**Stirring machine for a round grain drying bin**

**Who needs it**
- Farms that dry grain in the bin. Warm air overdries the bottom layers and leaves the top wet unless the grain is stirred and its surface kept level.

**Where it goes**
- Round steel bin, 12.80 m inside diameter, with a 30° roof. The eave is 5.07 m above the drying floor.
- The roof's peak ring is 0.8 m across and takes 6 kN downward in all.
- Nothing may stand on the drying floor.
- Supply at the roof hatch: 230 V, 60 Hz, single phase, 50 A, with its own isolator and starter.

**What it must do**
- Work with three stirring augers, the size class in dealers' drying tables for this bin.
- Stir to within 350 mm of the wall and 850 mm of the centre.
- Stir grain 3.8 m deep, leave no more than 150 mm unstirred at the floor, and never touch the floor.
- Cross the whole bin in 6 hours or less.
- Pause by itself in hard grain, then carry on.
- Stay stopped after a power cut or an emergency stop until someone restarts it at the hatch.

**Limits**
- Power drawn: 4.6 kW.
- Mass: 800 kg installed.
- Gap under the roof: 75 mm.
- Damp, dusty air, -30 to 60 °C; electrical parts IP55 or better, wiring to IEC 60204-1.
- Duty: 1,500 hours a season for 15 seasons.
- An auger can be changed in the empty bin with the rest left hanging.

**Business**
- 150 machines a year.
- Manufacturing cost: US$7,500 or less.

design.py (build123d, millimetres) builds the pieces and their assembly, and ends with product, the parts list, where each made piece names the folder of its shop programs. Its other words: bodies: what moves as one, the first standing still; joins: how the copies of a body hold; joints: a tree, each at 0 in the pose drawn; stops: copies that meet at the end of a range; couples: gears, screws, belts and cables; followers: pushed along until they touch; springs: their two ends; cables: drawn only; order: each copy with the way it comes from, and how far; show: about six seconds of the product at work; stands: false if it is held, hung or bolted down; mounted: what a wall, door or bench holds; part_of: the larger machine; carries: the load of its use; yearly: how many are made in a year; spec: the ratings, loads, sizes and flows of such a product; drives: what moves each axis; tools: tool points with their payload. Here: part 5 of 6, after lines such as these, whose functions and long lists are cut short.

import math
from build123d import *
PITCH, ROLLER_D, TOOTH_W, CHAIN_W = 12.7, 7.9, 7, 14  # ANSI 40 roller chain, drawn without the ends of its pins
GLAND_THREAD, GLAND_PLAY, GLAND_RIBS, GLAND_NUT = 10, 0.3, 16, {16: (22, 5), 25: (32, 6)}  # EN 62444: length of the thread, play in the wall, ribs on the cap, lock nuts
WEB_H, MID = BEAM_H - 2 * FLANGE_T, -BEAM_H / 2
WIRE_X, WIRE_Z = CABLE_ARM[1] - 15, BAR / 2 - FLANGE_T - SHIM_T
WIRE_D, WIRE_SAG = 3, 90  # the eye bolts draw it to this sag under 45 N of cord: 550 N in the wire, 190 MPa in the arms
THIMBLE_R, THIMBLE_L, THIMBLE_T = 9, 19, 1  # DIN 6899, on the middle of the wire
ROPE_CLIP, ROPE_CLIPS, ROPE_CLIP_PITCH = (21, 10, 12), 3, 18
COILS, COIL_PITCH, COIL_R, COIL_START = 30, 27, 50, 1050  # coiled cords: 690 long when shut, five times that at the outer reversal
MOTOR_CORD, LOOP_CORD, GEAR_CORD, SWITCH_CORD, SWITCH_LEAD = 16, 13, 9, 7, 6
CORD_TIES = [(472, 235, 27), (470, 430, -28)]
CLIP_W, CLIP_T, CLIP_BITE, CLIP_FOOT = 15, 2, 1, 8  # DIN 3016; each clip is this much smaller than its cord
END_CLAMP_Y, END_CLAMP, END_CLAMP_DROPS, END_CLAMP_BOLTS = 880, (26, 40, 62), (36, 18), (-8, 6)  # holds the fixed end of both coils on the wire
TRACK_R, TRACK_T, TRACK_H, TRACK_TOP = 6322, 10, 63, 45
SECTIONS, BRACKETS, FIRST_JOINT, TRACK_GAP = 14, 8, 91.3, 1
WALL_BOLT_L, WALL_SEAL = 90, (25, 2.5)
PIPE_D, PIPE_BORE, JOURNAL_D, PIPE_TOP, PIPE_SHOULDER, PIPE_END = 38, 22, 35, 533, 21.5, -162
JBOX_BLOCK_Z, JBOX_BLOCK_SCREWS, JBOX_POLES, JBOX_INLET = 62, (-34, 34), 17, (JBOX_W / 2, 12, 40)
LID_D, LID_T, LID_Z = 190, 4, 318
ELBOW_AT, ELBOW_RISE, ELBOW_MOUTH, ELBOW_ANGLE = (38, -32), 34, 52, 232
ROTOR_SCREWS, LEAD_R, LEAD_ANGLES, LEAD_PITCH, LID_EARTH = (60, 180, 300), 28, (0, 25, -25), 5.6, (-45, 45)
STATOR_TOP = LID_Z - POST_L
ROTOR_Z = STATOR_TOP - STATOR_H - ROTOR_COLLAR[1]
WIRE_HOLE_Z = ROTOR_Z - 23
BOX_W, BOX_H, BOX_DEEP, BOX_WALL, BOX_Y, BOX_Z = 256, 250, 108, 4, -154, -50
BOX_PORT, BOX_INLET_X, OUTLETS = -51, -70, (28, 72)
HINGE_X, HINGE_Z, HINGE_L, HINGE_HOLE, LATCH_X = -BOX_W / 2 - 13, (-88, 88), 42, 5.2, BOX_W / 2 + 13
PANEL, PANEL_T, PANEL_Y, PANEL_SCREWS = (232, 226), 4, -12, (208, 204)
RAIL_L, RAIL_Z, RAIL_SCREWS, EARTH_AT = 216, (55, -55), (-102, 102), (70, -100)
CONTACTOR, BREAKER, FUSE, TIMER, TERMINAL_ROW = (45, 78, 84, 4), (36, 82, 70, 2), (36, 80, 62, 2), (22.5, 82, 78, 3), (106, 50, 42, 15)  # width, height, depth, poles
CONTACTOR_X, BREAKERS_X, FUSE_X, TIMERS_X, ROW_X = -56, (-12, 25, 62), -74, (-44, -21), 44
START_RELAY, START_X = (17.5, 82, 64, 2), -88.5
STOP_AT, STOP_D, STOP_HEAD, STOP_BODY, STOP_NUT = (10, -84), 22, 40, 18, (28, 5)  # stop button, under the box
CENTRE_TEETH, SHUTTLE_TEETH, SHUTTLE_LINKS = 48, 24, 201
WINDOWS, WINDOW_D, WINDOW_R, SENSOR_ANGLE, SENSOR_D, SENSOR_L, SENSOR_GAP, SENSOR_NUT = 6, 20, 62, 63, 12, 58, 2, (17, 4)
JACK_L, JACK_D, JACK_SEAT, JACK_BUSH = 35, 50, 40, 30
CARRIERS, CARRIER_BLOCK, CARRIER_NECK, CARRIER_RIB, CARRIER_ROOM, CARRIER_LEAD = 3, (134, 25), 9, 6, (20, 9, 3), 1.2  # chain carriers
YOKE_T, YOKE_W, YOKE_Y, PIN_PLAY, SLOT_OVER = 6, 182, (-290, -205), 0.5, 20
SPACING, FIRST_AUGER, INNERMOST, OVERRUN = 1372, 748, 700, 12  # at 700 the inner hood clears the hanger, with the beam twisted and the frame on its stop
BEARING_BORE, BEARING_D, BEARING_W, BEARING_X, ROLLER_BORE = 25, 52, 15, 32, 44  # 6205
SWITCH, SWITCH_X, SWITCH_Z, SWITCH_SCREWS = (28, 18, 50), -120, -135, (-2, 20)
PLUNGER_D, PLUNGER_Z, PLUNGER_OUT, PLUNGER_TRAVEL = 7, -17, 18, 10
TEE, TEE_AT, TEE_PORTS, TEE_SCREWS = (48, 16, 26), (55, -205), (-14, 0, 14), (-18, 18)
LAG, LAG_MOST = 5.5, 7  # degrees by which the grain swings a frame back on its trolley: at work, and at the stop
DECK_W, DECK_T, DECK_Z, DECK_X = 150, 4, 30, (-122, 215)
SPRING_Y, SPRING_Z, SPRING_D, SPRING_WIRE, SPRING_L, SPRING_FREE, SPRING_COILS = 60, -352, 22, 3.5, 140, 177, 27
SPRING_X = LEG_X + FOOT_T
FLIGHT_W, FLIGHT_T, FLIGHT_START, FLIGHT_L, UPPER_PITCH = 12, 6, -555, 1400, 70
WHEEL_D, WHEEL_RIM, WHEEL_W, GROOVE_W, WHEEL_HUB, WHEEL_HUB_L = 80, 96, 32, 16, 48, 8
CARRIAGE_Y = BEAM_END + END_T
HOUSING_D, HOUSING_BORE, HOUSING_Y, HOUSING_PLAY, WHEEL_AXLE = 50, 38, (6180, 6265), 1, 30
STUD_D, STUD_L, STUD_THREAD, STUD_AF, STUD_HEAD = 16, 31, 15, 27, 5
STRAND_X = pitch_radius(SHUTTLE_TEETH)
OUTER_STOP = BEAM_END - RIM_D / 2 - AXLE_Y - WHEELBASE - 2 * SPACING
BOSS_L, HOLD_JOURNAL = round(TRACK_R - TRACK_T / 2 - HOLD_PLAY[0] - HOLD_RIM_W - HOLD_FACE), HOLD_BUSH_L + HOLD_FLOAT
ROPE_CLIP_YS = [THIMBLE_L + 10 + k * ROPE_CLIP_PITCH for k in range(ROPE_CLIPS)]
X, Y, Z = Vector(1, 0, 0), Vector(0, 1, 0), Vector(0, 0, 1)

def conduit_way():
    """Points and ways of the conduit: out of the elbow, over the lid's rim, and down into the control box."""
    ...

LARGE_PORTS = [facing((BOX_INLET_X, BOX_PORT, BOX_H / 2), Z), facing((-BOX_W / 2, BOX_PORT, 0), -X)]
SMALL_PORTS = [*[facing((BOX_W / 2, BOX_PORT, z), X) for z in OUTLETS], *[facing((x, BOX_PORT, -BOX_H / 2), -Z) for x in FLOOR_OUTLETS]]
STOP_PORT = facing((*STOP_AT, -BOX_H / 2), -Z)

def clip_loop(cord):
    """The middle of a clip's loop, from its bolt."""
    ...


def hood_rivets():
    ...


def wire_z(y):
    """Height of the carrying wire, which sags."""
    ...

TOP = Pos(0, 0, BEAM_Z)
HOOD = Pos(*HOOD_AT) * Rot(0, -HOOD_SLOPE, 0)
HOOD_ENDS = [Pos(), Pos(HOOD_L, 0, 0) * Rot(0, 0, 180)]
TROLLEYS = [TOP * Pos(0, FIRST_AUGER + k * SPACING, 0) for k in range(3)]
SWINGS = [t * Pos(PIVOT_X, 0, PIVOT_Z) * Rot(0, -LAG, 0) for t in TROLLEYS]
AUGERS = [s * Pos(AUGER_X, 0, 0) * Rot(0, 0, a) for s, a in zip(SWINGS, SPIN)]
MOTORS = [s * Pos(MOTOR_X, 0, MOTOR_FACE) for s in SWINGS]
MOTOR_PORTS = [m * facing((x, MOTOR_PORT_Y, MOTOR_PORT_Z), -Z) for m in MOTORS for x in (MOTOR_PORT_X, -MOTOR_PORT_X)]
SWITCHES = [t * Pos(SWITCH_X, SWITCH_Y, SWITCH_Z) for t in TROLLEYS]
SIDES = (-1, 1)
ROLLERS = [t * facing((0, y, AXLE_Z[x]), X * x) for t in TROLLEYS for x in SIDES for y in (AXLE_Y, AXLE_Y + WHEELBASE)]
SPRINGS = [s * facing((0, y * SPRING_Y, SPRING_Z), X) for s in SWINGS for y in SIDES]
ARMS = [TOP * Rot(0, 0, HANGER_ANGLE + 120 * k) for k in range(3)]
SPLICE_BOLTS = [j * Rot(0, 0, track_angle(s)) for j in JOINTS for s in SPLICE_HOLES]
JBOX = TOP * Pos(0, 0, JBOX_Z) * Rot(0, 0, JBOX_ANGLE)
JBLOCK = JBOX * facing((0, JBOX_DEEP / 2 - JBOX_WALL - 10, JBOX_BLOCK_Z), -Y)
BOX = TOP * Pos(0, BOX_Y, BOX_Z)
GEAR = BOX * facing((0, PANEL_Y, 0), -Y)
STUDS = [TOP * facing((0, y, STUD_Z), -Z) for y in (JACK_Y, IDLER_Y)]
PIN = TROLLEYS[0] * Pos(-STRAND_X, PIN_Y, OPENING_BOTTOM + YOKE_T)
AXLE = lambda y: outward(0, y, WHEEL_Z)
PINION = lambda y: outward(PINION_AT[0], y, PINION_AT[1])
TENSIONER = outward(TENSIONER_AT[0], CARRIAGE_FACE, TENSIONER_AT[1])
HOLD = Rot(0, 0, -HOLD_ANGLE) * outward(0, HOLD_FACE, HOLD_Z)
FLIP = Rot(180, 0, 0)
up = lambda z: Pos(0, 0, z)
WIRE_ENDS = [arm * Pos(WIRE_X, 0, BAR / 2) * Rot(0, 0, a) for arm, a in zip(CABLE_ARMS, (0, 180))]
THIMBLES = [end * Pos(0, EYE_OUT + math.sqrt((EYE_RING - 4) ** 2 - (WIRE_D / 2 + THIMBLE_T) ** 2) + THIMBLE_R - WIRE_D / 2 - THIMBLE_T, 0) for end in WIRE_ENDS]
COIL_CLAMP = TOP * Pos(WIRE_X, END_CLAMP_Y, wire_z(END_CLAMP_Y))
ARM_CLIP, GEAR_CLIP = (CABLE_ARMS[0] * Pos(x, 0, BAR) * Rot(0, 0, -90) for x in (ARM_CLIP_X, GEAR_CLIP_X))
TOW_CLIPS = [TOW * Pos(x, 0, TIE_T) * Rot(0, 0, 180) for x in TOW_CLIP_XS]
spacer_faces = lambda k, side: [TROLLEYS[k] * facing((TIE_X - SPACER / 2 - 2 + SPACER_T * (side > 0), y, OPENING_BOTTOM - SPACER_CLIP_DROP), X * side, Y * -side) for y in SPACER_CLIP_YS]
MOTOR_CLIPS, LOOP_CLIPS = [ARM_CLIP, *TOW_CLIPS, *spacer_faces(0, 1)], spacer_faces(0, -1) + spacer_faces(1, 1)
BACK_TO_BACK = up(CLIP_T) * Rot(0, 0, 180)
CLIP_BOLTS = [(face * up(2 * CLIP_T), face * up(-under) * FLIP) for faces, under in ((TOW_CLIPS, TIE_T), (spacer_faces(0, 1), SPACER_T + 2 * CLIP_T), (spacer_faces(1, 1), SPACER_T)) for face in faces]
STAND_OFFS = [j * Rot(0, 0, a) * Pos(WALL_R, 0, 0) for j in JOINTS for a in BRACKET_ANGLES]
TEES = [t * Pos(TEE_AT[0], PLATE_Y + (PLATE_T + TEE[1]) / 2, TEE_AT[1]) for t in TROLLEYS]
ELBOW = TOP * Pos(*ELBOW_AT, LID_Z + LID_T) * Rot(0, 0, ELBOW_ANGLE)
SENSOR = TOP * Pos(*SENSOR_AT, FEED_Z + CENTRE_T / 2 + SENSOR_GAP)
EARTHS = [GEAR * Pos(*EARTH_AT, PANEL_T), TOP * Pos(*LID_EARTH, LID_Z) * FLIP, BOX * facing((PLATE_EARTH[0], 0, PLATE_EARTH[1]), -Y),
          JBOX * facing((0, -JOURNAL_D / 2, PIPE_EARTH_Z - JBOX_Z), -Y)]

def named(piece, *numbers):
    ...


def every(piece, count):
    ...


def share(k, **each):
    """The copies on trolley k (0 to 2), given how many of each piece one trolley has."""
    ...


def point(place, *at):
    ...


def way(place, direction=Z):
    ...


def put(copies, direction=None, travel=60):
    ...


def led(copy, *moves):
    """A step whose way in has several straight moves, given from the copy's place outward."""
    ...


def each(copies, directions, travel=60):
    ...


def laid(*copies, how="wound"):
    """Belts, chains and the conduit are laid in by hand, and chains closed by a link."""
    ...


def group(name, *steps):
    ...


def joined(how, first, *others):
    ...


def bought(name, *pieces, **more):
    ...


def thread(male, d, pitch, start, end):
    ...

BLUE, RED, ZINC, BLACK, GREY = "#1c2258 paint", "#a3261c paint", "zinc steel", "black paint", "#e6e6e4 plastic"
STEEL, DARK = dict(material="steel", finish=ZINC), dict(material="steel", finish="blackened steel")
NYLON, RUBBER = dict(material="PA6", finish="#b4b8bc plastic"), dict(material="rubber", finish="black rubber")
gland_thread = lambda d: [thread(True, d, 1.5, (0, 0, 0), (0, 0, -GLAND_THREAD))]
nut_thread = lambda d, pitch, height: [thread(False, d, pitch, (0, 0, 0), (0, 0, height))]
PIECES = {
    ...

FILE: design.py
    **bought("enclosure 10 x 10 x 5 inch, IP66, base with brass inserts", "Control box", material="PC", finish=GREY,
             threads=[*[thread(False, 4, 0.7, (x * PANEL_SCREWS[0] / 2, PANEL_Y, z * PANEL_SCREWS[1] / 2), (x * PANEL_SCREWS[0] / 2, -BOX_WALL, z * PANEL_SCREWS[1] / 2)) for x in SIDES for z in SIDES],
                      thread(False, 4, 0.7, (LATCH_X, -BOX_DEEP, 0), (LATCH_X, 10 - BOX_DEEP, 0))]),
    **bought("enclosure door with gasket, IP66", "Control box door", material="PC", finish=GREY),
    **bought("cord grip M25 x 1.5 with sealing ring, IP68", "Cord grip", **NYLON, threads=gland_thread(25)),
    **bought("cord grip M16 x 1.5 with sealing ring, IP68", "Small cord grip", **NYLON, threads=gland_thread(16)),
    **bought("blanking plug M25 x 1.5 with sealing ring, IP68", "Blanking plug", **NYLON, threads=gland_thread(25)),
    **bought("sealed conduit connector 1/2 inch, M25 x 1.5", "Conduit connector", **NYLON, threads=gland_thread(25)),
    **bought("sealed conduit elbow 1/2 inch, M25 x 1.5", "Conduit elbow", **NYLON, threads=gland_thread(25)),
    **bought("gland lock nut M25 x 1.5", "Gland nut", **NYLON, threads=nut_thread(25, 1.5, GLAND_NUT[25][1])),
    **bought("gland lock nut M16 x 1.5", "Small gland nut", **NYLON, threads=nut_thread(16, 1.5, GLAND_NUT[16][1])),
    **bought("flexible electrical conduit 1/2 inch", "Conduit", material="rubber", finish="#23262e plastic"),
    **bought("rubber sleeve grommet 20 x 17 x 11", "Wire grommet", **RUBBER),
    **bought("NBR V-ring seal VA-38", "Pipe V-ring", **RUBBER),
    **bought("EPDM U-section edge seal for 1.5 sheet, ring of 160", "Rim seal", **RUBBER),
    **bought("EPDM sealing washer 35 x 52 x 2", "Pipe seal", **RUBBER),
    **bought("ribbed rubber bushing for a bore of 22", "Wire bushing", **RUBBER),
    **bought("ribbed rubber plug for a bore of 22", "Pipe plug", **RUBBER),
    **bought("mains supply connector, screw terminal block, 3 poles, 230 V 65 A", "Supply terminals", material="PA6", finish="black plastic", grams=70),
    **bought("DIN rail 35 x 7.5", "DIN rail", **STEEL),
    **bought("two-pole contactor 40 A with a normally open auxiliary contact 6 A, coil 230 V", "Contactor", material="PA6", finish="#55585c plastic", grams=420),
    **bought("interval timer relay 230 V 5 A, one pulse of 1 s when its supply comes on", "Start relay", material="PA6", finish="#55585c plastic", grams=70),
    **bought("two-pole motor circuit breaker 230 V 10 A", "Motor breaker", material="PA6", finish="white plastic", grams=240),
    **bought("two-pole fuse holder with time-lag fuses 230 V 2 A", "Fuse holder", material="PA6", finish="white plastic", grams=130),
    **bought("on-delay timer relay 230 V 5 A, 1 to 10 min", "Restart timer", material="PA6", finish="#55585c plastic", grams=110),
    **bought("watchdog timer relay 230 V 5 A, 45 min", "Stall timer", material="PA6", finish="#55585c plastic", grams=110),
    **bought("row of 12 rail terminals and 3 earth terminals, finger-safe, 600 V 57 A", "Terminal row", material="PA6", finish="#b4b8bc plastic", grams=250),
    **bought("plug-in terminal bridge, 3 poles, 57 A", "Earth bridge", material="copper", finish="green plastic", grams=5),
}

DEVICES = [["Start relay-1", "Contactor-1", *every("Motor breaker", 3)], ["Fuse holder-1", "Restart timer-1", "Stall timer-1", "Terminal row-1"]]
# the clips on the tow arm and the spacers, each with the face that it is put on
TROLLEY_CLIPS = [pair for piece, faces in (("Cord clip", MOTOR_CLIPS), ("Loop cord clip", LOOP_CLIPS), ("Switch cord clip", MOTOR_CLIPS + LOOP_CLIPS))
                 for pair in zip(every(piece, len(faces)), faces) if pair[1] is not ARM_CLIP]
BODIES = {
    "hanger": ["Centre pipe-1"],
    "beam": ["Beam-1", *DEVICES[0], *DEVICES[1], *named("Gland nut", 1, 2, 4), "Hold-down arm-1", "Hold-down bolt-1", "Hold-down boss-1",
             *every("Take-up block", 2), *every("Take-up bolt", 4), *every("Take-up screw", 2), *every("Take-up nut", 2),
             *share(0, Cord_tube=4, Centre_sleeve=1, Centre_bush=2, Sleeve_cheek=2, Cheek_shim=2, Sleeve_fork=2, Fork_shim=4, Upper_fork_bolt=2, Lower_fork_bolt=2, Fork_nut=4,
                    Sweep_sensor=1, Sensor_nut=2, Grease_nipple=2, Box_stay=1, Box_plate=1, Cheek_bolt=2, Cheek_nut=2, Stop_bolt=1, Stop_nut=1,
                    Cable_arm=2, Cable_arm_screw=4, Cable_arm_nut=4, Eye_bolt=2, Eye_bolt_nut=4, Thimble=2, Rope_clip=2 * ROPE_CLIPS, End_clamp=1, Cord_tie=2,
                    Cord_clip=1, Switch_cord_clip=1, Gear_cord_clip=1, Arm_clip_bolt=2, Arm_clip_nut=2,
                    Slip_ring_stator=1, Stator_post=3, Post_screw=3, Drum_lid=1, Rim_seal=1, Drum_can=1, Drum_rod=2, Drum_nut=4, Torque_rod=1, Torque_rod_nut=2,
                    Conduit_elbow=1, Conduit=1, Conduit_connector=1, Cord_grip=1, Small_cord_grip=5, Small_gland_nut=4, Control_box=1, Control_box_door=1, Hinge_screw=2, Hinge_nut=2,
                    Door_screw=1, Box_bolt=4, Box_nut=4, Gear_panel=1, Panel_screw=4, DIN_rail=2, Rail_screw=4, Earth_screw=3, Earth_washer=3, Earth_bridge=1, Stop_button=1, Stop_button_nut=1,
                    Guide_plate=1, Chain_guide=2, Guide_bolt=2, Guide_washer=2, Guide_nut=2, Stud_plate=2, Stud_plate_washer=8, Stud_plate_screw=8, Sprocket_spindle=2, Spindle_clip=2,
                    Chain_carrier=CARRIERS, Carrier_washer=2 * CARRIERS, Carrier_screw=2 * CARRIERS, Feed_chain=1, Shuttle_chain=1,
                    End_plate=1, Carriage_plate=1, Carriage_bolt=2, Carriage_nut=3, Housing_bolt=2, Housing_nut=2, Axle_housing=1, Housing_gusset=2, Axle_bush=2,
                    Gear_motor=1, Gear_motor_washer=4, Gear_motor_bolt=4, Shoulder_screw=1, Tension_nut=1, Drive_chain=1, Boss_bolt=1, Roller_washer=1, Roller_bolt=1)],
    "track wheel": ["Track wheel-1", "Wheel axle-1", "Wheel key-1", "Wheel sprocket-1", "Set collar-1", "Hub set screw-1", "Collar set screw-1"],
    "gear motor shaft": ["Gear motor shaft-1", "Motor sprocket-1", "Hub set screw-2"],
    "tension sprocket": ["Tension sprocket-1"],
    "hold-down roller": ["Hold-down roller-1", "Hold-down bush-1"],
    "jack sprocket": [*every("Jack sprocket", 2), "Jack hub-1", "Jack bush-1"],
    "idler sprocket": ["Idler sprocket-1"],
    "trolleys": ["Yoke-1", "Drive arm-1", *share(0, Trolley_spacer=2, Spacer_bolt=12, Spacer_nut=12, Tow_arm=1, Clip_bolt=len(CLIP_BOLTS), Clip_nut=len(CLIP_BOLTS), Bridging_plug=1),
                 *[clip for clip, _ in TROLLEY_CLIPS],
                 *[c for k in range(3) for c in share(k, Trolley_plate=2, Roller_carrier=2, Tie_plate=1, Spring_seat=2, Pivot_sleeve=1, Pivot_bush=2, Roller_bearing_inner=4, Roller_axle=4,
                                                      Roller_clip=4, Axle_bolt=4, Overload_spring=2, Spring_rod=2, Rod_lock_nut=2, Plumb_nut=2, Overload_switch=1, Switch_screw=2,
                                                      Switch_tee=1, Tee_screw=2, Spring_seat_washer=2, Adjusting_nut=2, Gauge_washer=4,
                                                      Switch_bracket=1, Switch_bracket_bolt=2, Switch_bracket_washer=2, Switch_bracket_nut=2)]],
    "drive pin": ["Drive pin-1", "Drive pin washer-1", "Drive pin nut-1", *every("Link pin", 2)],  # the link pins are fast in the shuttle chain and run round with it
    **{f"roller {n}": [f"Roller-{n}", f"Roller bearing outer-{n}"] for n in range(1, 13)},
}
JOINS = [
    *[[f"Track stand-off-{k + 1}", f"Track bracket-{k + 1}", "weld"] for k in range(SECTIONS * BRACKETS)],  # MIG throughout
    *[[f"Chain quick link-{k + up}", f"{piece}-{k}", "linked"] for k in (1, 2, 3) for up, piece in ((0, "Hanger arm"), (0, "Hanger chain"), (3, "Hanger chain"), (3, "Roof bracket"))],
    *[[f"Thimble-{k}", f"Eye bolt-{k}", "linked"] for k in (1, 2)],
    *[join for piece in ("Hub top-1", "Hub floor-1") for join in joined("weld", piece, *every("Hub plate", 3))],
    *[[f"Hub plate-{k}", f"Hub plate-{k % 3 + 1}", "weld"] for k in (1, 2, 3)],
    *joined("weld", "Centre pipe-1", "Pipe flange-1"),
    *joined("press", "Centre pipe-1", "Wire bushing-1", "Pipe plug-1", "Wire grommet-1", *every("Pipe V-ring", 2)),  # the ribs aren't drawn
    *joined("weld", "Sprocket hub-1", "Centre sprocket-1"),
    *joined("weld", "Jack hub-1", *every("Jack sprocket", 2)),
    *joined("press", "Jack hub-1", "Jack bush-1"),
    *[[f"Stud plate-{k}", f"Sprocket spindle-{k}", "weld"] for k in (1, 2)],
    *joined("glue", "Drive pin-1", *every("Link pin", 2)),  # retaining compound; the pins take the load in their reamed sockets
    *joined("press", "Terminal row-1", "Earth bridge-1"),
    *joined("press", "Switch tee-3", "Bridging plug-1"),
    *joined("clamp", "Conduit-1", "Conduit elbow-1", "Conduit connector-1"),
    *[join for k, row in enumerate(DEVICES, 1) for join in joined("snap", f"DIN rail-{k}", *row)],
    *joined("weld", "Beam-1", "End plate-1", *every("Cord tube", 4), *every("Housing gusset", 2)),
    *joined("weld", "End plate-1", *every("Housing gusset", 2)),
    *joined("weld", "Carriage plate-1", "Axle housing-1"),
    *joined("press", "Axle housing-1", *every("Axle bush", 2)),
    *joined("press", "Hold-down roller-1", "Hold-down bush-1"),
    *joined("weld", "Centre sleeve-1", *every("Sleeve cheek", 2), *every("Sleeve fork", 2), "Box stay-1"),
    *joined("weld", "Box stay-1", "Box plate-1"),
    *joined("press", "Centre sleeve-1", *every("Centre bush", 2)),
    *joined("weld", "Drive arm-1", "Yoke-1"),
    *[[f"Roller-{n}", f"Roller bearing outer-{n}", "press"] for n in range(1, 13)],
    *[[f"Roller axle-{n}", f"Roller bearing inner-{n}", "press"] for n in range(1, 13)],
]


def hinge(name, on, place, **more):
    return {"name": name, "type": "hinge", "on": on, "moves": name, "at": point(place, 0, 0, 0), "axis": way(place), **more}


TRAVEL = [INNERMOST - OVERRUN - FIRST_AUGER, OUTER_STOP - FIRST_AUGER]
SLOT_END = SLOT_OVER + 0.2
AXES = [
    {**hinge("sweep", "hanger", TOP), "moves": "beam"},
    {"name": "travel", "type": "slide", "on": "beam", "moves": "trolleys", "at": point(TROLLEYS[1], 0, 0, MID), "axis": [0, 1, 0], "range": TRAVEL},
    {"name": "drive pin", "type": "turn-slide", "about": [0, 0, 1], "on": "trolleys", "moves": "drive pin", "at": point(PIN, 0, 0, 0), "axis": [1, 0, 0],
     "range": [-SLOT_END, round(2 * STRAND_X + SLOT_END, 1)], "holds_by": "load"},  # the chain leads it across the slot
    hinge("track wheel", "beam", AXLE(HOUSING_Y[1])),
    hinge("gear motor shaft", "beam", PINION(CARRIAGE_Y)),
    hinge("tension sprocket", "beam", TENSIONER * up(STUD_L / 2)),
    hinge("hold-down roller", "beam", HOLD * up(BOSS_L + HOLD_JOURNAL / 2)),
    hinge("jack sprocket", "beam", STUDS[0] * up(JACK_L / 2) * FLIP),
    hinge("idler sprocket", "beam", STUDS[1] * up(JACK_L / 2) * FLIP),
    *[{**hinge(f"roller {n}", "trolleys", p * up(BEARING_X + BEARING_W / 2)), "axis": [-1, 0, 0]} for n, p in enumerate(ROLLERS, 1)],
]
STOPS = [{"joint": "travel", "at": TRAVEL[0], "between": ["Roller-3", "Stop bolt-1"]}, {"joint": "travel", "at": TRAVEL[1], "between": ["Roller-12", "End plate-1"]},
         *[{"joint": "drive pin.slide", "at": at, "between": ["Drive pin-1", "Yoke-1"]} for at in AXES[2]["range"]]]
COUPLES = [
    {"follows": "track wheel", "drive": "sweep", "ratio": round(-TRACK_R / (WHEEL_D / 2), 2), "between": ["Track wheel-1", f"Track section-{SECTIONS}"], "friction": True},
    {"follows": "gear motor shaft", "drive": "track wheel", "between": ["Motor sprocket-1", "Wheel sprocket-1"], "belt": "Drive chain-1"},
    {"follows": "tension sprocket", "drive": "track wheel", "between": ["Tension sprocket-1", "Wheel sprocket-1"], "belt": "Drive chain-1"},
    # the chain isn't crossed: the centre sprocket stands still, so that seen from the beam it turns against the sweep
    {"follows": "jack sprocket", "drive": "sweep", "between": ["Jack sprocket-1", "Centre sprocket-1"], "belt": "Feed chain-1", "crossed": True},
    {"follows": "idler sprocket", "drive": "jack sprocket", "between": ["Idler sprocket-1", "Jack sprocket-2"], "belt": "Shuttle chain-1"},
    # 609.6 a turn of the beam, through the drive pin; this is the outward run, and at each sprocket the pin crosses over and reverses it
    {"follows": "travel", "drive": "jack sprocket", "ratio": round(-SHUTTLE_TEETH * PITCH / 360, 4), "between": ["Yoke-1", "Jack sprocket-2"], "belt": "Shuttle chain-1"},
    *[{"follows": f"roller {n}", "drive": "travel", "friction": True, "between": ["Beam-1", f"Roller-{n}"]} for n in range(1, 13)],
]
# 80 N m x 21/12 x 158 x 0.9, one turn an hour. That is what the gearing gives; the smooth wheel passes less, and slips in a jam before the motor stalls.
# With the trolleys inboard it carries 3.6 kN and passes 3400 N m at a friction of 0.15; the grain's drag and pull on the leaning augers, and the hold-down roller, ask 2300 there.
# Outboard it carries 7 kN and passes 6600 N m, against 4200 asked. The overload switches trip at 110 to 160 N an auger.
DRIVES = [{"joint": "sweep", "by": ["Gear motor-1", "Gear motor shaft-1"], "rated": 19900, "peak": 29000, "speed": 0.1, "brake": False}]
SPRING_LIST, FOLLOWERS, TROLLEY_STEPS, DRIVE_STEPS = [], [], [], []

for k, (trolley, swing, auger) in enumerate(zip(TROLLEYS, SWINGS, AUGERS)):
    n, of = k + 1, lambda **each: share(k, **each)
    U, W, grips = Vector(way(swing, X)), Vector(way(swing, Z)), [f"Cord grip-{2 * n}", f"Cord grip-{2 * n + 1}" if n < 3 else "Blanking plug-1"]
    BODIES[f"drive frame {n}"] = [f"V-belt-{n}", *grips, *of(Drive_deck=1, Bearing_leg=1, Bearing_foot=1, Hood_strap=1, Pivot_pin=1, Pivot_washer=1, Pivot_nut=1, Flange_bearing=2, Bearing_bolt=4,
                                                    Bearing_nut=4, Inner_motor_bracket=1, Outer_motor_bracket=1, Mount_washer=4, Mount_bolt=4, Mount_nut=4, Auger_motor=1, Motor_bolt=4, Motor_nut=4,
                                                    Hood=1, Hood_end=2, Hood_rivet=12, Hood_washer=4, Hood_bolt=4)]
    BODIES[f"auger {n}"] = of(Auger_shaft=1, Upper_flight=2, Lower_flight=1, Bearing_insert=2, Insert_set_screw=2, Auger_pulley=1, Cross_bolt=1, Cross_nut=1, Flinger_flap=2, Flinger_clamp=2,
                              Flinger_bolt=4, Flinger_nut=4)
    BODIES[f"motor {n}"] = of(Auger_motor_shaft=1, Motor_pulley=1, Pulley_set_screw=1)
    BODIES[f"plunger {n}"] = of(Switch_plunger=1)
    for plate, seat in zip(of(Trolley_plate=2), of(Spring_seat=2)):
        JOINS += joined("weld", plate, seat, *of(Roller_carrier=2, Tie_plate=1, Pivot_sleeve=1))
    JOINS += [*joined("press", *of(Pivot_sleeve=1, Pivot_bush=2)), *joined("weld", *of(Drive_deck=1, Bearing_leg=1, Hood_strap=1)), *joined("weld", *of(Bearing_leg=1, Bearing_foot=1)),
              # the top length of flighting winds itself tight and is welded at its lower end only, so that no weld lies where the shaft bends most; the others are stitched
              *joined("weld", *of(Auger_shaft=1, Upper_flight=2, Lower_flight=1)), [f"Auger shaft-{n}", f"Flinger clamp-{2 * n}", "clamp"]]
    AXES += [
        {**hinge(f"yield {n}", "trolleys", swing * Rot(90, 0, 0), range=[-LAG, LAG_MOST - LAG], holds_by="load"), "moves": f"drive frame {n}"},
        hinge(f"auger {n}", f"drive frame {n}", auger * up(DECK_Z) * FLIP),  # clockwise from above, to lift the grain
        hinge(f"motor {n}", f"drive frame {n}", MOTORS[k] * FLIP),
        {"name": f"plunger {n}", "type": "slide", "on": "trolleys", "moves": f"plunger {n}", "at": point(SWITCHES[k], -SWITCH[0] / 2, 0, PLUNGER_Z), "axis": [1, 0, 0], "range": [0, PLUNGER_TRAVEL]},
    ]
    STOPS += [{"joint": f"yield {n}", "at": -LAG, "between": [f"Bearing foot-{n}", f"Plumb nut-{2 * n}"]}, {"joint": f"yield {n}", "at": LAG_MOST - LAG, "between": [f"Bearing foot-{n}", f"Trolley plate-{2 * n}"]}]
    COUPLES.append({"follows": f"motor {n}", "drive": f"auger {n}", "between": of(Motor_pulley=1, Auger_pulley=1), "belt": f"V-belt-{n}"})
    FOLLOWERS.append({"joint": f"plunger {n}", "between": of(Switch_plunger=1, Bearing_foot=1), "toward": -1})
    # 6.2 N m x 224/63 x 0.95 at 485 rpm
    DRIVES.append({"joint": f"auger {n}", "by": of(Auger_motor=1, Auger_motor_shaft=1), "rated": 21, "peak": 50, "speed": 2910, "brake": False})
    SPRING_LIST += [{"copy": copy, "from": [f"drive frame {n}", point(p, 0, 0, SPRING_X)], "to": ["trolleys", point(p, 0, 0, SPRING_X + SPRING_L)]}
                    for copy, p in zip(of(Overload_spring=2), SPRINGS[2 * k:])]

    for r in range(4 * k + 1, 4 * k + 5):
        out = Vector(way(ROLLERS[r - 1]))
        TROLLEY_STEPS.append(group(f"roller {r}", put(f"Roller axle-{r}"), put([f"Roller bearing outer-{r}", f"Roller bearing inner-{r}"], -out, 30),
                                   put(f"Roller clip-{r}", -out, 10), put(f"Roller-{r}", -out, 45)))
    plates, seats = of(Trolley_plate=2), of(Spring_seat=2)
    TROLLEY_STEPS += [
        group(f"trolley frame {n}", put(plates[0]), put(of(Roller_carrier=2, Tie_plate=1, Pivot_sleeve=1), Y, 200), put(plates[1], Y, 220), *each(seats, (-Y, Y))),
        group(f"trolley {n}", put(f"@trolley frame {n}"), *each(of(Pivot_bush=2), (-Y, Y)), *each(of(Gauge_washer=4), (X, X, -X, -X), 10),
              *each([f"@roller {r}" for r in range(4 * k + 1, 4 * k + 5)], (-Y, Y, -Y, Y), 120), *each(of(Axle_bolt=4), (-X, -X, X, X), 40),
              put(of(Switch_bracket=1), Y), put(of(Switch_bracket_bolt=2), -Y, 30), put(of(Switch_bracket_washer=2), Y, 25), put(of(Switch_bracket_nut=2), Y, 25),
              put(of(Overload_switch=1, Switch_plunger=1), Y), put(of(Switch_screw=2), Y, 40), put(of(Switch_tee=1), Y), put(of(Tee_screw=2), Y, 30)),
    ]
    ends, rivets = of(Hood_end=2), [swing * HOOD * end * p for end in HOOD_ENDS for p in hood_rivets()]
    DRIVE_STEPS += [
        group(f"frame {n}", put(of(Drive_deck=1)), put(of(Bearing_leg=1), -W), put(of(Bearing_foot=1), -W, 120), put(of(Hood_strap=1), W)),
        group(f"motor {n}", put(of(Auger_motor=1, Auger_motor_shaft=1)), put(of(Inner_motor_bracket=1, Outer_motor_bracket=1), -U), put(of(Motor_bolt=4), -U, 30), put(of(Motor_nut=4), U, 14),
              put(of(Motor_pulley=1), W), put(of(Pulley_set_screw=1), -Y, 20), put(grips, -W, 20)),
        group(f"hood {n}", put(of(Hood=1)), *each(ends, [way(swing * HOOD * end, -X) for end in HOOD_ENDS]), *each(of(Hood_rivet=12), map(way, rivets), 10)),
        group(f"auger {n}", put(of(Auger_shaft=1)), *[put(flight, -W, FLIGHT_L * (3 - i) + 50) for i, flight in enumerate(of(Upper_flight=2, Lower_flight=1))]),
        group(f"auger {n} with bearings", put(f"@auger {n}"), *[put([f"Flange bearing-{b}", f"Bearing insert-{b}"], W, far) for b, far in ((2 * n, 560), (2 * n - 1, 110))]),
        *[group(f"spring {s}", put(f"Overload spring-{s}"), put(f"Spring seat washer-{s}", U, 10), put(f"Adjusting nut-{s}", U, 20)) for s in (2 * n - 1, 2 * n)],
        group(f"drive frame {n}", put(f"@frame {n}"),
              put(f"@motor {n}", U, 200), *each(of(Mount_washer=4), (-Y, -Y, Y, Y), 10), *each(of(Mount_bolt=4), (-Y, -Y, Y, Y), 35), *each(of(Mount_nut=4), (Y, Y, -Y, -Y), 25)),
        put(f"@drive frame {n}", W, 600), put(of(Pivot_pin=1), -Y, 200), put(of(Pivot_washer=1), Y, 30), put(of(Pivot_nut=1), Y, 30),
        # the auger stands 90 above the floor, so it goes in, and comes out for service, from the side
        put(f"@auger {n} with bearings", -U, 100), *each(of(Bearing_bolt=4), (-W, -W, W, W), 40), *each(of(Bearing_nut=4), (W, W, -W, -W), 25),
        *each([f"@spring {2 * n - 1}", f"@spring {2 * n}"], (-W, -W)), put(of(Spring_rod=2), -U, 260), put(of(Rod_lock_nut=2), U, 40), put(of(Plumb_nut=2), -U, 25),
        put(of(Auger_pulley=1), W, 70), put(of(Cross_bolt=1), way(auger, -X), 80), put(of(Cross_nut=1), way(auger, X), 25),
        put(of(Insert_set_screw=2), way(auger, -X), 15), laid(f"V-belt-{n}"),
        *each(of(Flinger_flap=2), (way(auger, X), way(auger, -X))), *each(of(Flinger_clamp=2), (way(auger, -Y), way(auger, Y))),
        put(of(Flinger_bolt=4), way(auger, -Y), 30), put(of(Flinger_nut=4), way(auger, Y), 20),
        put(f"@hood {n}", way(swing * HOOD), 150), *each(of(Hood_washer=4), (-Y, -Y, Y, Y), 10), *each(of(Hood_bolt=4), (-Y, -Y, Y, Y), 20),
    ]

ORDER = [
    # the wall track: the brackets go on the wall, each section is lowered in front of them, and the bolts are driven from outside
    *[step for k, place in enumerate(STAND_OFFS, 1) for step in (
        group(f"bracket {k}", put(f"Track stand-off-{k}"), put(f"Track bracket-{k}", -Z, 20)), put(f"@bracket {k}", way(place, -X), 40))],
    *each(every("Track section", SECTIONS), [Z] * SECTIONS, 80),
    *each(every("Wall bolt", len(STAND_OFFS)), [way(p, X) for p in STAND_OFFS], WALL_BOLT_L + 5), put(every("Track splice", SECTIONS), Z),
    *each(every("Splice screw", len(SPLICE_BOLTS)), [way(p, -X) for p in SPLICE_BOLTS], 40), *each(every("Splice nut", len(SPLICE_BOLTS)), [way(p, X) for p in SPLICE_BOLTS], 25),
    # the beam, with its wall carriage
    group("beam", put("Beam-1"), put(every("Cord tube", 4), Z), put("End plate-1", Y), put(every("Housing gusset", 2), Z)),
    group("carriage frame", put("Carriage plate-1"), put("Axle housing-1", Y, 80)),
    group("carriage", put("@carriage frame"), *each(every("Axle bush", 2), (-Y, Y), 40),
          put(["Gear motor-1", "Gear motor shaft-1"], -Y, 80), put(every("Gear motor washer", 4), Y, 10), put(every("Gear motor bolt", 4), Y, 30),
          put("Small cord grip-5", X, 20), put("Motor sprocket-1", Y, 40), put("Hub set screw-2", -Z, 20), put("Tension sprocket-1", Y), put("Shoulder screw-1", Y), put("Tension nut-1", -Y, 15),
          put("Hold-down arm-1", Y), put("Hold-down bolt-1", -Y, 40), put("Carriage nut-3", Y, 20)),
    group("bushed roller", put("Hold-down roller-1"), put("Hold-down bush-1", way(HOLD, -Z), 45)),
    group("hold-down", put("Hold-down boss-1"), *each(["@bushed roller", "Roller washer-1", "Roller bolt-1"], [way(HOLD)] * 3)),
    group("axle", put("Wheel axle-1"), put("Wheel key-1", X, 15), put("Track wheel-1", -Y, 170), put("Wheel sprocket-1", -Y, 140), put("Hub set screw-1", -Z, 20)),
    *TROLLEY_STEPS,
    group("drive arm", put("Drive arm-1"), put("Yoke-1", Z)),
    group("shuttle", put("@drive arm"), put("Drive pin-1", Z, 25), put("Drive pin washer-1", -Z, 15), put("Drive pin nut-1", -Z, 15), put(every("Link pin", 2), Z, 15)),
    *[group(f"stud {k}", put(f"Stud plate-{k}"), put(f"Sprocket spindle-{k}", -Z, 15)) for k in (1, 2)],
    *[group(f"take-up {k}", put(f"Take-up screw-{k}"), put(f"Take-up nut-{k}", Y, 45)) for k in (1, 2)],
    *[group(f"eye {k}", put(f"Eye bolt-{k}"), put(f"Eye bolt nut-{2 * k}", way(end, -Y), 50)) for k, end in enumerate(WIRE_ENDS, 1)],
    group("jack wheels", put("Jack hub-1"), *each(every("Jack sprocket", 2), (Z, -Z), 25)),
    group("jack", put("@jack wheels"), put("Jack bush-1", -Z, 40)),
    group("centre fork", put("Centre sleeve-1"), put(every("Sleeve cheek", 2), Y), put(every("Sleeve fork", 2), Y, 280), put("Box stay-1", -Y)),
    group("centre bracket", put("@centre fork"), put("Box plate-1", -Y)),  # the sleeve is bored before the box plate goes on
    group("centre bearing", put("@centre bracket"), *each(every("Centre bush", 2), (Z, -Z)), put("Grease nipple-1", X, 15),
          put("Sweep sensor-1", -Z, 70), led("Sensor nut-1", Z * 30, X * 60), put("Sensor nut-2", -Z, 35)),
    group("beam and trolleys", put("@beam"), put("@carriage", Y, 80), put(every("Carriage bolt", 2) + every("Housing bolt", 2), -Y, 50),
          put(every("Carriage nut", 2) + every("Housing nut", 2), Y, 20), put("Grease nipple-2", Z, 15),
          put("Cable arm-2", Z), put(named("Cable arm screw", 3, 4), Z, 45), put(named("Cable arm nut", 3, 4), -Z, 15),
          put("@axle", Y, 170), put("Set collar-1", -Y, 25), put("Collar set screw-1", -Z, 14),
          laid("Drive chain-1"),
          *[put(f"@trolley {k + 1}", -Y, FIRST_AUGER + k * SPACING + 100) for k in (2, 1, 0)],
          put("Stop bolt-1", -X), put("Stop nut-1", X), put("@centre bearing", -Y, 160), *each(every("Fork shim", 4), (-X, X, -X, X), 45),
          *[led(f"Cheek shim-{k}", Y * 140, X * side * 70) for k, side in enumerate(SIDES, 1)], put(every("Cheek bolt", 2), -X), put(every("Cheek nut", 2), X),
          put("Guide plate-1", -Z), put(every("Upper fork bolt", 2), Z, 35), put(every("Lower fork bolt", 2), -Z, 40),
          *[led(f"Fork nut-{k}", Z * rise, X * side * 50) for k, (rise, side) in enumerate(((-18, -1), (-18, 1), (18, -1), (18, 1)), 1)],
          put("Cable arm-1", Z), put(every("Cable arm screw", 2), Z, 45), *[led(f"Cable arm nut-{k}", Z * -15, X * side * 50) for k, side in enumerate(SIDES, 1)],
          *each(["@eye 1", "@eye 2"], (Y, -Y), 40), *each(named("Eye bolt nut", 1, 3), (-Y, Y), 20),
          put(["Cord clip-1", "Gear cord clip-1"], Z, 20), put("Switch cord clip-1", Z, 20), put(every("Arm clip bolt", 2), Z, 40), put(every("Arm clip nut", 2), -Z, 20),
          put(every("Guide bolt", 2), Z), put(every("Chain guide", 2), -Z), put(every("Guide washer", 2), -Z, 20), put(every("Guide nut", 2), -Z, 25),
          *each(["@stud 1", "@stud 2"], (-Z, -Z)), put(every("Stud plate washer", 8), -Z, 20), put(every("Stud plate screw", 8), -Z, 35),
          put(every("Take-up block", 2), -Z, 20), put(every("Take-up bolt", 4), -Z, 25), *each(["@take-up 1", "@take-up 2"], (-Y, -Y)),
          *each(["@jack", "Idler sprocket-1"], (-Z, -Z)), put(every("Spindle clip", 2), -Z, 10),
          put(every("Chain carrier", CARRIERS), -Z), put(every("Carrier washer", 2 * CARRIERS), -Z, 10), put(every("Carrier screw", 2 * CARRIERS), -Z, 60),
          put(["@shuttle"], -Z), put(every("Trolley spacer", 2), -Z), put("Tow arm-1", X, 120), put(every("Spacer bolt", 12), Z, 22), put(every("Spacer nut", 12), -Z, 20),
          *[put(clip, way(face), 20) for clip, face in TROLLEY_CLIPS],
          *[step for k, (head, seat) in enumerate(CLIP_BOLTS, 1) for step in (put(f"Clip bolt-{k}", way(head), 30), put(f"Clip nut-{k}", way(seat), 20))],
          put("Bridging plug-1", -Z, 15), laid("Shuttle chain-1", how="threaded")),
    put("@beam and trolleys", Z, 300),  # its inner end hangs from a winch until the hanger's chains are on
    put("@hold-down", -Z), put("Boss bolt-1", way(HOLD, -Z), 35),
    # drive frames and augers
    *DRIVE_STEPS,
    # the hanger, the rotating contact and the centre pipe
    group("hub", put("Hub top-1"), *each(every("Hub plate", 3), [-Z] * 3, 90), put("Hub floor-1", -Z, 20)),
    group("pipe", put("Centre pipe-1"), put("Pipe flange-1", Z)),
    group("drum lid", put("Drum lid-1"), put("Earth washer-2", -Z, 10), put("Earth screw-2", -Z, 10), put(every("Stator post", 3), -Z, 10),
          put(["Slip ring stator-1", "Slip ring rotor-1"], -Z, 20), put(every("Post screw", 3), Z, 50), put("Conduit elbow-1", Z, 20), put("Gland nut-4", -Z, 15)),
    group("drum can", put("Drum can-1"), put("Rim seal-1", Z, 15)),
    group("centre", put("@pipe"), put("@hub", -Z, 700), put(every("Flange bolt", 3), Z, 35), put(every("Flange nut", 3), -Z, 20),
          *[step for k, arm in enumerate(ARMS) for step in (put(f"Hanger arm-{k + 1}", way(arm, X), 120), put(share(k, Arm_bolt=4), way(arm, -Y), 30), put(share(k, Arm_nut=4), way(arm, Y), 20))],
          put("Pipe nut-1", Z, 40), put("Pipe seal-1", Z, 40), put("Junction box-1", Z, 40),
          *[led(piece, Z * 23, Vector(way(JBOX, -Y)) * 100) for piece in ("Pipe nut-2", "Wire bushing-1")],
          *each(["Earth washer-4", "Earth screw-4"], [way(JBOX, -Y)] * 2, 40), put("Conduit connector-2", way(JBOX, X), 20), put("Gland nut-3", way(JBOX, -X), 10),
          put("Supply terminals-1", way(JBOX, -Y), 120), put(every("Terminal screw", 2), way(JBOX, -Y), 20), put("Junction lid-1", way(JBOX, -Y)), put(every("Junction lid screw", 4), way(JBOX, -Y), 25),
          put("Pipe V-ring-1", -Z, 520), put("@drum lid", -Z, 560), *each(every("Rotor set screw", 3), [X.rotate(Axis.Z, a) for a in ROTOR_SCREWS], 20), put("Wire grommet-1", X, 20),
          put("@drum can", -Z, 500), put(every("Drum rod", 2), -Z, 180), put("Torque rod-1", -Z, 180), put([*named("Drum nut", 1, 2), "Torque rod nut-1"], Z, 15),
          put(named("Drum nut", 3, 4), -Z, 15), put("Torque rod nut-2", -Z, 200), put("Pipe V-ring-2", -Z, 340)),
    put("@centre", Z, 250),
    group("centre sprocket", put("Sprocket hub-1"), put("Centre sprocket-1", -Z)),
    put("Thrust collar-1", -Z, 80), put("@centre sprocket", -Z, 80), put("Shear pin-1", -X, 90), put(every("Shear pin clip", 2), -Z, 15),
    put("Collar nut-1", -Z, 20), put("Pipe plug-1", -Z, 20), laid("Feed chain-1"),
    put(every("Roof bracket", 3), Z), laid(*every("Hanger chain", 3)), laid(*every("Chain quick link", 6), how="opened"),
    # the control box
    group("switchgear", put("Gear panel-1"), put(every("DIN rail", 2), -Y), put(every("Rail screw", 4) + ["Earth washer-1"], -Y, 15), put("Earth screw-1", -Y, 15),
          put(DEVICES[0] + DEVICES[1], -Y, 30), put("Earth bridge-1", -Y, 15)),
    group("control box", put("Control box-1"), *each(["Conduit connector-1", "Cord grip-1", *every("Small cord grip", 4)], map(way, LARGE_PORTS + SMALL_PORTS), 20),
          *each([*every("Gland nut", 2), *every("Small gland nut", 4)], [way(port, -Z) for port in LARGE_PORTS + SMALL_PORTS], 10), put("@switchgear", -Y, 120),
          put(every("Panel screw", 4), -Y, 15), put("Stop button-1", -Z, 25), put("Stop button nut-1", Z, 16),
          put("Control box door-1", -Y), put(every("Hinge screw", 2), Z), put(every("Hinge nut", 2), -Z, 12), put("Door screw-1", -Y, 25)),
    put("Earth washer-3", -Y, 10), put("Earth screw-3", -Y, 10), put("@control box", -Y), put(every("Box bolt", 4), -Y, 30), put(every("Box nut", 4), Y, 20), laid("Conduit-1", how="threaded"),
    laid(*every("Thimble", 2), how="opened"), laid(*every("Rope clip", 2 * ROPE_CLIPS), "End clamp-1", how="threaded"), laid(*every("Cord tie", 2), how="tied"),
]


def route(body, place, *points):
    """Points of a cable on one body; a point may be (point, direction)."""
    return [(body, Vector(point(place, *p[0])), Vector(way(place, Vector(p[1])))) if len(p) == 2 else (body, Vector(point(place, *p)), None) for p in map(tuple, points)]


def cable(d, finish, *routes):
    stations = [station for part in routes for station in part]
    at = [p for _, p, _ in stations]
    ways = [w or ((b - p).normalized() if b is not p else Vector()) + ((p - a).normalized() if a is not p else Vector()) for (_, p, w), a, b in zip(stations, at[:1] + at, at[1:] + at[-1:])]
    return {"d": d, "finish": finish, "through": [[body, list(p), [round(v, 3) for v in w.normalized()]] for (body, p, _), w in zip(stations, ways)]}


def terminal(unit, pole, row, leaving=False):
    """A screw terminal in the upper (1) or lower (-1) row of a unit on the gear panel, and the wire's way straight into or out of it."""
    rail, x, (width, height, deep, poles) = unit
    at = Vector(x + (pole - (poles - 1) / 2) * width / poles, RAIL_Z[rail] + row * 0.39 * height, PANEL_T + 0.7 * deep - 1)
    return route("beam", GEAR, (at, Z if leaving else -Z))


def lead(d, core, start, end):
    """A wire from terminal to terminal, over the units' noses."""
    a, b = terminal(*start, leaving=True), terminal(*end)
    rise, fall = (Vector(p.X, BOX_Y - BOX_DEEP + 6, p.Z) for _, p, _ in a + b)
    return cable(d, core, a, [("beam", rise, -Y), ("beam", (rise + fall) / 2 - Y * 18, fall - rise), ("beam", fall, Y)], b)


def to_stop(x, sense):
    """Into one of the stop button's two terminals (1), or out of it (-1)."""
    return route("beam", BOX * STOP_PORT, ((x, 0, -STOP_BODY), Z * sense))


def to_earth(k, body="beam"):
    return route(body, EARTHS[k], ((0, 0, 2.4), -Z))


def coil(shift, drop):
    """From the end clamp into a coil round the carrying wire, which pays out the trolleys' whole travel."""
    middle = lambda y: Vector(WIRE_X, y, wire_z(y) - COIL_R + 10)
    spokes = [(-Z).rotate(Axis.Y, 90 * k) for k in range(1, 4 * COILS)]
    return (route("beam", COIL_CLAMP, *[((0, end * END_CLAMP[1] / 2, -drop), Y) for end in SIDES])
            + route("beam", TOP, (middle(COIL_START - 75 + shift) + Vector(40, 0, 12 - drop), Y - Z * 0.6), (middle(COIL_START - 22 + shift) - Z * COIL_R, Y * 0.5 - X),
                    *[(middle(COIL_START + shift + COIL_PITCH * k / 4) + spoke * COIL_R, Y.cross(spoke) + Y * COIL_PITCH / (math.tau * COIL_R)) for k, spoke in enumerate(spokes)]))


def tied(k, rise):
    """Through a tie by the cable arm, where the two cords lie one over the other."""
    return (Vector(CORD_TIES[k]) + Z * rise, Y)


def clipped(body, cord, faces, sense=1):
    """Through this cord's clips on these faces, along their x (1) or against it (-1)."""
    if cord == SWITCH_CORD:
        faces, sense = [face * BACK_TO_BACK for face in faces], -sense
    return [station for face in faces for station in route(body, face, *[(clip_loop(cord) + X * sense * end * CLIP_W / 2, X * sense) for end in SIDES])]


def towed(cord, *bend):
    """From the coil through the clips on the tow arm, round a bend, and back through those on the spacer to the first trolley."""
    return clipped("trolleys", cord, TOW_CLIPS) + route("trolleys", TROLLEYS[0], *bend) + clipped("trolleys", cord, spacer_faces(0, 1)[::-1])


def wire_end(k):
    """The carrying wire from its tail through the clips, round the thimble, and out through the clips again."""
    first, last, tip = ROPE_CLIP_YS[0] - ROPE_CLIP[1] / 2, ROPE_CLIP_YS[-1] + ROPE_CLIP[1] / 2, ROPE_CLIP_YS[-1] + ROPE_CLIP_PITCH
    return route("beam", THIMBLES[k], ((0, tip, -WIRE_D), -Y), ((0, first, -WIRE_D), -Y), ((0, 0, -THIMBLE_R), -Y), ((0, -THIMBLE_R, 0), Z), ((0, 0, THIMBLE_R), Y), ((0, first, 0), Y), ((0, last, 0), Y))


def through_port(port):
    """Out of the control box through a cord grip."""
    return route("beam", BOX * port, ((0, 0, -14), Z), ((0, 0, 40), Z))


def motor_box(k, sense):
    """Into a motor's terminal box (1), or out of it to the next motor (-1)."""
    return route(f"drive frame {k + 1}", MOTOR_PORTS[2 * k + (sense < 0)], *[((0, 0, z), Z * -sense) for z in (48, -20)][::sense])


def tee_port(k, port, sense):
    """Into a port of a trolley's tee (1), or out of it (-1)."""
    return route("trolleys", TEES[k], ((TEE_PORTS[port], 0, -TEE[2] / 2 - 9), Z * sense))


# Supply: 230 V single-phase, 50 A, from the bin's disconnect at the roof hatch, in a slack flexible conduit, to the terminals in the junction box. The disconnect is sold apart:
# a lockable isolator and a magnetic starter with start and stop buttons, which drops out in a power cut, so that nothing starts by itself or from inside the bin.
# L1, L2 and earth go down the pipe to the slip ring's rotor, and from its stator through the conduit to the control box: 10 mm2, 26 A at full load.
# Power rail, 230 V 24 A: contactor, a 10 A breaker for each auger motor, then one 7 x 2.5 mm2 coiled cord on the carrying wire, looped on from motor to motor.
# Control rail, 230 V 2 A, from the fuses: stall timer's contact, stop button, then the contactor's own auxiliary contact, its coil and the gear motor's feed.
# The start relay bridges the auxiliary contact for one second when the supply comes on, and never again while it stays on; it is fed ahead of both trips.
# The stop button, or 45 minutes without a pulse from the sweep sensor, drops the contactor and so opens its hold-in. Freeing the button or a later pulse
# starts nothing: all four motors stay dead until the starter at the hatch is stopped and started again.
# The three overload switches lie in series, normally closed, on the restart timer's coil, by the yellow cord, the tees, the grey leads and the bridging plug.
# The restart timer feeds the gear motor (0.9 A) by the cord on the beam. Pipe, drum, gear panel and beam have an earth screw each; each motor is earthed by its cord.
# Terminal row: 0 to 5 auger motors, 6 and 7 switch loop, 8 and 9 gear motor, 10 and 11 sensor; a cord is drawn to one of its terminals
# 12 to 14 are earth, joined by the bridge: 12 takes the supply's earth and the panel, 13 the beam, 14 the earth cores of the two motor cords.
L1, L2, EARTH = CORES = ["black plastic", "red plastic", "green plastic"]
MAIN, ROW, FUSES = (0, CONTACTOR_X, CONTACTOR), (1, ROW_X, TERMINAL_ROW), (1, FUSE_X, FUSE)
START, (RESTART, STALL) = (0, START_X, START_RELAY), [(1, x, TIMER) for x in TIMERS_X]
CONDUIT_POINTS, CONDUIT_WAY = conduit_way()
CONDUIT_BEND = Edge.make_spline(CONDUIT_POINTS[1:4], tangents=(CONDUIT_WAY, -Z))
ELBOW_IN = -Vector(ELBOW_AT).normalized().rotate(Axis.Z, -ELBOW_ANGLE)
CABLES = []

for k, (core, end) in enumerate(zip(CORES, ((MAIN, 0, 1), (MAIN, 1, 1), (ROW, 12, 1)))):
    side, across = Vector(3.4, 0).rotate(Axis.Z, 120 * k), Z.cross(CONDUIT_WAY)
    # down the pipe, round through its grommet one over the other, and up into the rotor side by side
    in_wall = [((x, 0, WIRE_HOLE_Z + LEAD_PITCH * (1 - k)), X) for x in (PIPE_BORE / 2 - 1, PIPE_D / 2 - 2)]
    CABLES.append(cable(5.5, core, route("hanger", JBLOCK, ((JBOX_POLES * (k - 1), -7, 16), Z)),
                        route("hanger", TOP, (side + Z * (PIPE_TOP + 4), -Z), (side + Z * (PIPE_TOP - 14), -Z), (side + Vector(-5, 0, ROTOR_Z - 4), -Z), *in_wall,
                              (Vector(LEAD_R, 0, ROTOR_Z).rotate(Axis.Z, LEAD_ANGLES[k]), Z))))
    in_conduit = [(CONDUIT_BEND @ u + across * side.Y + (CONDUIT_BEND % u).cross(across) * side.X, CONDUIT_BEND % u) for u in (0, 0.2, 0.4, 0.6, 0.8, 1)]
    CABLES.append(cable(5.5, core, route("beam", ELBOW, (side + ELBOW_IN * 8 + Z * (STATOR_TOP - LID_Z - LID_T), Z)),
                        route("beam", ELBOW, (side + Z * -14, Z), (side + Z * 8, Z), ((28, side.Y, ELBOW_RISE - side.X), X)), route("beam", TOP, *in_conduit),
                        route("beam", BOX, (Vector(BOX_INLET_X, BOX_PORT, BOX_H / 2 - 12) + side, -Z)),
                        route("beam", GEAR, ((-82, 99, 58), Z - Y * 0.3 - X * 0.4), ((START_X, 60, 86), -Y), ((-50, 0, 96), X)) * (core == EARTH), terminal(*end)))
for k, x in enumerate(BREAKERS_X):
    for pole in (0, 1):
        breaker = (0, x, BREAKER)
        CABLES += [lead(3, CORES[pole], (MAIN, pole, -1), (breaker, pole, 1)), lead(3, CORES[pole], (breaker, pole, -1), (ROW, 2 * k + pole, 1))]
CABLES += [
    *[lead(2.5, CORES[pole], (MAIN, pole, 1), (FUSES, pole, 1)) for pole in (0, 1)],
    # a timer's first pair of terminals is its coil, the second its contact, the third its pulse input; the contactor's third pair is its coil, the fourth its auxiliary contact
    *[lead(2.5, L1, (FUSES, 0, -1), end) for end in ((START, 0, -1), (STALL, 0, -1), (STALL, 1, -1), (ROW, 6, 1), (ROW, 10, 1))],
    *[lead(2.5, L2, (FUSES, 1, -1), end) for end in ((START, 0, 1), (STALL, 0, 1), (RESTART, 0, 1), (MAIN, 2, 1), (ROW, 9, 1))],
    cable(2.5, L1, terminal(STALL, 1, 1, True), route("beam", GEAR, ((-12, -50, 102), X - Y)), to_stop(-5, 1)),
    cable(2.5, L1, to_stop(5, -1), route("beam", GEAR, ((6, -20, 98), Y - X * 0.5)), terminal(MAIN, 3, -1)),
    lead(2.5, L1, (MAIN, 3, -1), (START, 1, -1)), lead(2.5, L1, (START, 1, 1), (MAIN, 3, 1)),
    lead(2.5, L1, (MAIN, 3, 1), (MAIN, 2, -1)), lead(2.5, L1, (MAIN, 2, -1), (RESTART, 1, 1)),
    *[lead(2.5, L1, (ROW, pole, 1), end) for pole, end in ((7, (RESTART, 0, -1)), (8, (RESTART, 1, -1)), (11, (STALL, 2, -1)))],
    cable(4, EARTH, route("hanger", JBLOCK, ((JBOX_POLES, -7, 16), Z)), route("hanger", JBOX, ((14, -32, 38), -Z)), to_earth(3, "hanger")),
    cable(4, EARTH, route("beam", TOP, ((-14, 40, STATOR_TOP), Z)), to_earth(1)),
    cable(4, EARTH, terminal(ROW, 12, -1, True), to_earth(0)),
    cable(4, EARTH, terminal(ROW, 13, -1, True), through_port(SMALL_PORTS[2]), route("beam", BOX, ((70, -30, -176), Y)), to_earth(2)),
    cable(5, "grey plastic", terminal(ROW, 10, -1, True), through_port(SMALL_PORTS[3]),
          route("beam", TOP, ((60, -160, -245), Y), ((104, -116, -170), Z), (96, -70, -70), (62, 10, -38)), route("beam", SENSOR, ((0, 0, SENSOR_L), -Z))),
